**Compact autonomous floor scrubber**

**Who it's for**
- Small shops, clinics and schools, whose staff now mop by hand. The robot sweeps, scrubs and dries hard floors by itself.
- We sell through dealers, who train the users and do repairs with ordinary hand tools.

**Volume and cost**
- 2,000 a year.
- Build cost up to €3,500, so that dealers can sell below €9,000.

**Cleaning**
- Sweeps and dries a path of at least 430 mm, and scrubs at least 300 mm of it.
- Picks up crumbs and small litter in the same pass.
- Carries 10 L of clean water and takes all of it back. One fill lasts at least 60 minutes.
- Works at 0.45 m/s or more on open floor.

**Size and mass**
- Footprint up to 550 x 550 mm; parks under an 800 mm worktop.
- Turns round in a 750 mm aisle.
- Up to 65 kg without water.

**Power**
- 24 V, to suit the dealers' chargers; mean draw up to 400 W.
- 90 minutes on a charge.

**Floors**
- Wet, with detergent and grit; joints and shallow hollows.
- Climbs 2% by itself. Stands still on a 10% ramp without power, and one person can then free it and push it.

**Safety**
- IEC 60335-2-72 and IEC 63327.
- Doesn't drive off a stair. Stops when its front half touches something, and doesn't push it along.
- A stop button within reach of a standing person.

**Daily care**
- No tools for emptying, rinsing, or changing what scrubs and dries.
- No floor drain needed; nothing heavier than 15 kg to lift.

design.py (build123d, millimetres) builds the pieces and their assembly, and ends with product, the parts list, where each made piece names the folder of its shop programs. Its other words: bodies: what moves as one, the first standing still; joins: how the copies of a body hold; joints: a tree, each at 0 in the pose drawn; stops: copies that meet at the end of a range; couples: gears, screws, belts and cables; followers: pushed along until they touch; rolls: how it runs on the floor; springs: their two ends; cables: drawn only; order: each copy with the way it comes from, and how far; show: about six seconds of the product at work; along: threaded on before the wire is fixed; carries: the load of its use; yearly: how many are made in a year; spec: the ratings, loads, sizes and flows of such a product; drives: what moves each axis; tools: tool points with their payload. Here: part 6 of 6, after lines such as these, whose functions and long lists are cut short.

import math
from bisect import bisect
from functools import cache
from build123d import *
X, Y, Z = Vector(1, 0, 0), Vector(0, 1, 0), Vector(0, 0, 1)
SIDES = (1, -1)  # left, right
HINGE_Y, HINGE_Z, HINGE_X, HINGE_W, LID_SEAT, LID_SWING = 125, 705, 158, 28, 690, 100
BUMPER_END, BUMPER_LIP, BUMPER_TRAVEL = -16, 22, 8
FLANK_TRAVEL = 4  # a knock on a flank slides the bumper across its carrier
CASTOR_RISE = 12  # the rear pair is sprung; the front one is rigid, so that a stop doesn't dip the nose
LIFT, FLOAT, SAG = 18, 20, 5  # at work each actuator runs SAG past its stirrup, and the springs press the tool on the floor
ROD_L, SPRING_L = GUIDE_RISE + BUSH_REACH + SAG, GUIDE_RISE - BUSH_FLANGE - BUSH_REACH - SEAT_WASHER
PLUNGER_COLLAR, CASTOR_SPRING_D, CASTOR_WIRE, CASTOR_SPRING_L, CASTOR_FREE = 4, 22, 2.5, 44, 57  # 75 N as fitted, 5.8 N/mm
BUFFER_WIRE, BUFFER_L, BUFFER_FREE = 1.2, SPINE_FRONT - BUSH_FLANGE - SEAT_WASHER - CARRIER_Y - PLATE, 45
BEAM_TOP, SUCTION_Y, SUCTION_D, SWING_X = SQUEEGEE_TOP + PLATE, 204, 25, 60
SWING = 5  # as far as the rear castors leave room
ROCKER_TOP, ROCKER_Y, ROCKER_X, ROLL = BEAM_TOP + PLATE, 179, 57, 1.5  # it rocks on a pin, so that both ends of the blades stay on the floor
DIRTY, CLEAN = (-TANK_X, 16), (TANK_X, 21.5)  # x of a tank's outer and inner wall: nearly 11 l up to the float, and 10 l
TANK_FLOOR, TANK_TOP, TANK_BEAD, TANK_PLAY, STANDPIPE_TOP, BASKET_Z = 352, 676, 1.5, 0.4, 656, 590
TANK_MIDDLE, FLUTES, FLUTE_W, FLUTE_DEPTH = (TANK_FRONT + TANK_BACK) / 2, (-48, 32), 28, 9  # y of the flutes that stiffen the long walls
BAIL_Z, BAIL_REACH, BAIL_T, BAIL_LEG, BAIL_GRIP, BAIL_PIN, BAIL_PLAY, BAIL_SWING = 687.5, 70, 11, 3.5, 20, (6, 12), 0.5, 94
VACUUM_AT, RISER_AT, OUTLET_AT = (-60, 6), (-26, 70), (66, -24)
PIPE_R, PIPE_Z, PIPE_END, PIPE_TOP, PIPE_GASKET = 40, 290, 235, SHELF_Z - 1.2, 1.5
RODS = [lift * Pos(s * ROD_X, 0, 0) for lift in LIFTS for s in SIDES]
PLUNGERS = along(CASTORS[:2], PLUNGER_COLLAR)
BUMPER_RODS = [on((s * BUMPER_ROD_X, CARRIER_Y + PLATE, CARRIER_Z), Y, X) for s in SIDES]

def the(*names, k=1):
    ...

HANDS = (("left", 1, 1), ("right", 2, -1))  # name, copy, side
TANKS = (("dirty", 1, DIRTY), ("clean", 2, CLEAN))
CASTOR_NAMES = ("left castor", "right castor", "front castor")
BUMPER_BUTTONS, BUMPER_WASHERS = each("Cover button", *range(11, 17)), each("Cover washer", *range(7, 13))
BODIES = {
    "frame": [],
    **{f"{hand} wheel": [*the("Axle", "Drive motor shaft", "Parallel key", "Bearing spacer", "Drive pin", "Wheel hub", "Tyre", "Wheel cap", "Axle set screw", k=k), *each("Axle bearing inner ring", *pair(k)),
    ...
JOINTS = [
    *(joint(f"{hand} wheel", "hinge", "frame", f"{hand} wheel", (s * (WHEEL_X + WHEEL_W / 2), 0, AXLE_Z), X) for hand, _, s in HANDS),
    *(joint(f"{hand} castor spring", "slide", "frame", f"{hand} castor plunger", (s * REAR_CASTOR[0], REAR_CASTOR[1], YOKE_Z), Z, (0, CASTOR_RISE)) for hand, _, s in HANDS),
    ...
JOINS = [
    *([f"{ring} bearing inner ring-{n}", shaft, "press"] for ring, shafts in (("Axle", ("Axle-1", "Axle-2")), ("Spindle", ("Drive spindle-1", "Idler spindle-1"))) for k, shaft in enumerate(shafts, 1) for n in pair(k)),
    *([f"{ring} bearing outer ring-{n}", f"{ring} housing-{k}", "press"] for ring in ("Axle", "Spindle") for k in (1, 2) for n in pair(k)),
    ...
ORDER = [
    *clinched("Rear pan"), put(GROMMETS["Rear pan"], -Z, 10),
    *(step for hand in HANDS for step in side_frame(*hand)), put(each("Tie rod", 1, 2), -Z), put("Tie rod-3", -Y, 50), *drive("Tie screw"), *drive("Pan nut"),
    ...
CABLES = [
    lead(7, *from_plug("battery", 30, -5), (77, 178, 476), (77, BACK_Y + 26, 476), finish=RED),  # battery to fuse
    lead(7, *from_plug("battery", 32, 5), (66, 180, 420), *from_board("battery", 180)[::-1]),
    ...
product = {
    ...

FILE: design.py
    "bodies": BODIES,
    "joins": JOINS,
    "joints": JOINTS,
    "stops": [
        *({"joint": name, "at": at, "between": between} for name, k, rod, bush, low, rise in (
            ("deck float", 1, "Guide rod-1", "Linear bush-1", -SAG, FLOAT), ("squeegee float", 3, "Guide rod-3", "Linear bush-3", -SAG, FLOAT),
            *((f"{hand} castor spring", 4 + k, f"Castor plunger-{k}", f"Castor bush-{k}", 0, CASTOR_RISE) for hand, k, _ in HANDS), ("bumper", 7, "Bumper rod-1", "Bumper bush-1", 0, BUMPER_TRAVEL))
          for at, between in ((low, [f"End washer-{k}", bush]), (rise, [rod, f"Seat washer-{k}"]))),
        *({"joint": f"{tank} tank", "at": 0, "between": the(f"{tank.title()} tank", "Tank well")} for tank, *_ in TANKS),
        *({"joint": f"{tank} bail", "at": at, "between": [f"Bail-{k}", f"{tank.title()} {stop}-1"]} for tank, k, _ in TANKS for at, stop in ((0, "cover"), (BAIL_SWING, "tank"))),
        {"joint": "lid", "at": LID_SWING, "between": ["Moving leaf-1", "Fixed leaf-1"]},
        *({"joint": "squeegee swing", "at": s * SWING, "between": ["Shoulder bush-3", "Rocker plate-1"]} for s in SIDES),
        *({"joint": "bumper flank", "at": s * FLANK_TRAVEL, "between": [BUMPER_BUTTONS[1], "Bumper carrier-1"]} for s in SIDES),
        *({"joint": "squeegee roll", "at": s * ROLL, "between": ["Rocker plate-1", "Lift plate-1"]} for s in SIDES),
    ],
    "couples": [{"follows": "roller", "drive": "roller motor", "between": ["Roller pulley-1", "Motor pulley-1"], "belt": "Belt-1"}],
    "followers": [
        *({"joint": f"{tool} float", "between": the("Stirrup", "Lifting washer", k=k), "toward": -1} for k, tool in enumerate(("deck", "squeegee"), 1)),
        *({"joint": f"{hand} bumper switch", "between": [f"Switch plunger-{k}", "Bumper carrier-1"], "toward": -1} for hand, k, _ in HANDS),
        *({"joint": f"{hand} flank switch", "between": [f"Flank plunger-{k}", "Bumper-1"], "toward": -1} for hand, k, _ in HANDS),
    ],
    "springs": [
        *({"copy": f"Guide spring-{k}", "from": [body, list(place.position)], "to": ["frame", list(place.position + Z * SPRING_L)]}
          for k, (place, body) in enumerate(zip(RODS, ("brush deck", "brush deck", "lift plate", "lift plate")), 1)),
        *({"copy": f"Castor spring-{k}", "from": [f"{hand} castor plunger", list(place.position)], "to": ["frame", list(place.position + Z * CASTOR_SPRING_L)]} for (hand, k, _), place in zip(HANDS, PLUNGERS)),
        *({"copy": f"Bumper spring-{k}", "from": ["bumper carrier", list(place.position)], "to": ["frame", list(place.position + Y * BUFFER_L)]} for k, place in enumerate(BUMPER_RODS, 1)),
    ],
    "drives": [
        *({"joint": f"{hand} wheel", "by": the("Drive motor", "Drive motor shaft", k=k), "rated": 6, "peak": 15, "speed": 450, "brake": True} for hand, k, _ in HANDS),
        *({"joint": f"{hand} brush", "by": the("Brush motor", "Brush motor shaft", k=k), "rated": 0.5, "peak": 1.5, "speed": 900} for hand, k, _ in HANDS),
        *({"joint": f"{tool} lift", "by": the("Lift actuator", "Lift actuator rod", k=k), "rated": 200, "peak": 300, "speed": 8} for k, tool in enumerate(("deck", "squeegee"), 1)),
        {"joint": "roller motor", "by": the("Roller motor", "Roller motor shaft"), "rated": 0.34, "peak": 1, "speed": 16500},
        {"joint": "lidar", "by": the("Lidar base", "Lidar head"), "rated": 0.005, "peak": 0.01, "speed": 5400},
    ],
    "tools": [{"on": "Clean tank-1", "at": [sum(CLEAN) / 2, TANK_MIDDLE, (TANK_FLOOR + TANK_TOP) / 2], "payload_kg": 10}],  # the clean water
    "rolls": {"along": [0, -1, 0], "wheels": [["left wheel", "Tyre-1"], ["right wheel", "Tyre-2"], *([f"{name} wheel", f"Castor wheel-{k}"] for k, name in enumerate(CASTOR_NAMES, 1))]},
    "carries": [{"on": ["Clean tank-1"], "newtons": 100}, {"on": ["Dirty tank-1"], "newtons": 110}],
    "cables": CABLES,
    "order": ORDER,
    "show": [
        {"move": {"deck lift": LIFT, "squeegee lift": LIFT, "lid": LID_SWING}, "seconds": 0.7},
        {"move": {"dirty bail": BAIL_SWING}, "seconds": 0.3},
        {"move": {"dirty tank": 200}, "seconds": 0.6},
        {"move": {"dirty tank": 0}, "seconds": 0.5},
        {"move": {"dirty bail": 0}, "seconds": 0.2},
        {"move": {"lid": 0, "lidar": 360}, "seconds": 0.6},
        {"move": {"deck lift": 0, "squeegee lift": 0, "lidar": 720, "left brush": 180, "right brush": 180, "roller motor": 1200}, "light": True, "seconds": 0.7},
        {"move": {"roll": 500, "lidar": 2520, "left brush": 1440, "right brush": 1440, "roller motor": 9600, "squeegee swing": 3}, "seconds": 2.5, "steady": True},
        {"move": {"bumper": BUMPER_TRAVEL, "squeegee swing": 0, "lidar": 2700}, "seconds": 0.3},
        {"move": {"bumper": 0, "roll": 440, "lidar": 2880}, "seconds": 0.4},
    ],
    "spec": {"size": [None, 480, 700], "grams": 55000, "volts": 24, "watts": 400, "run_hours": 1.5,
             "flows": [{"of": "water", "bar": 0.1, "in": [0, SUCTION_Y, PIPE_END + 3], "out": [*RISER_AT, STANDPIPE_TOP - 3], "bore": 18}]},
}
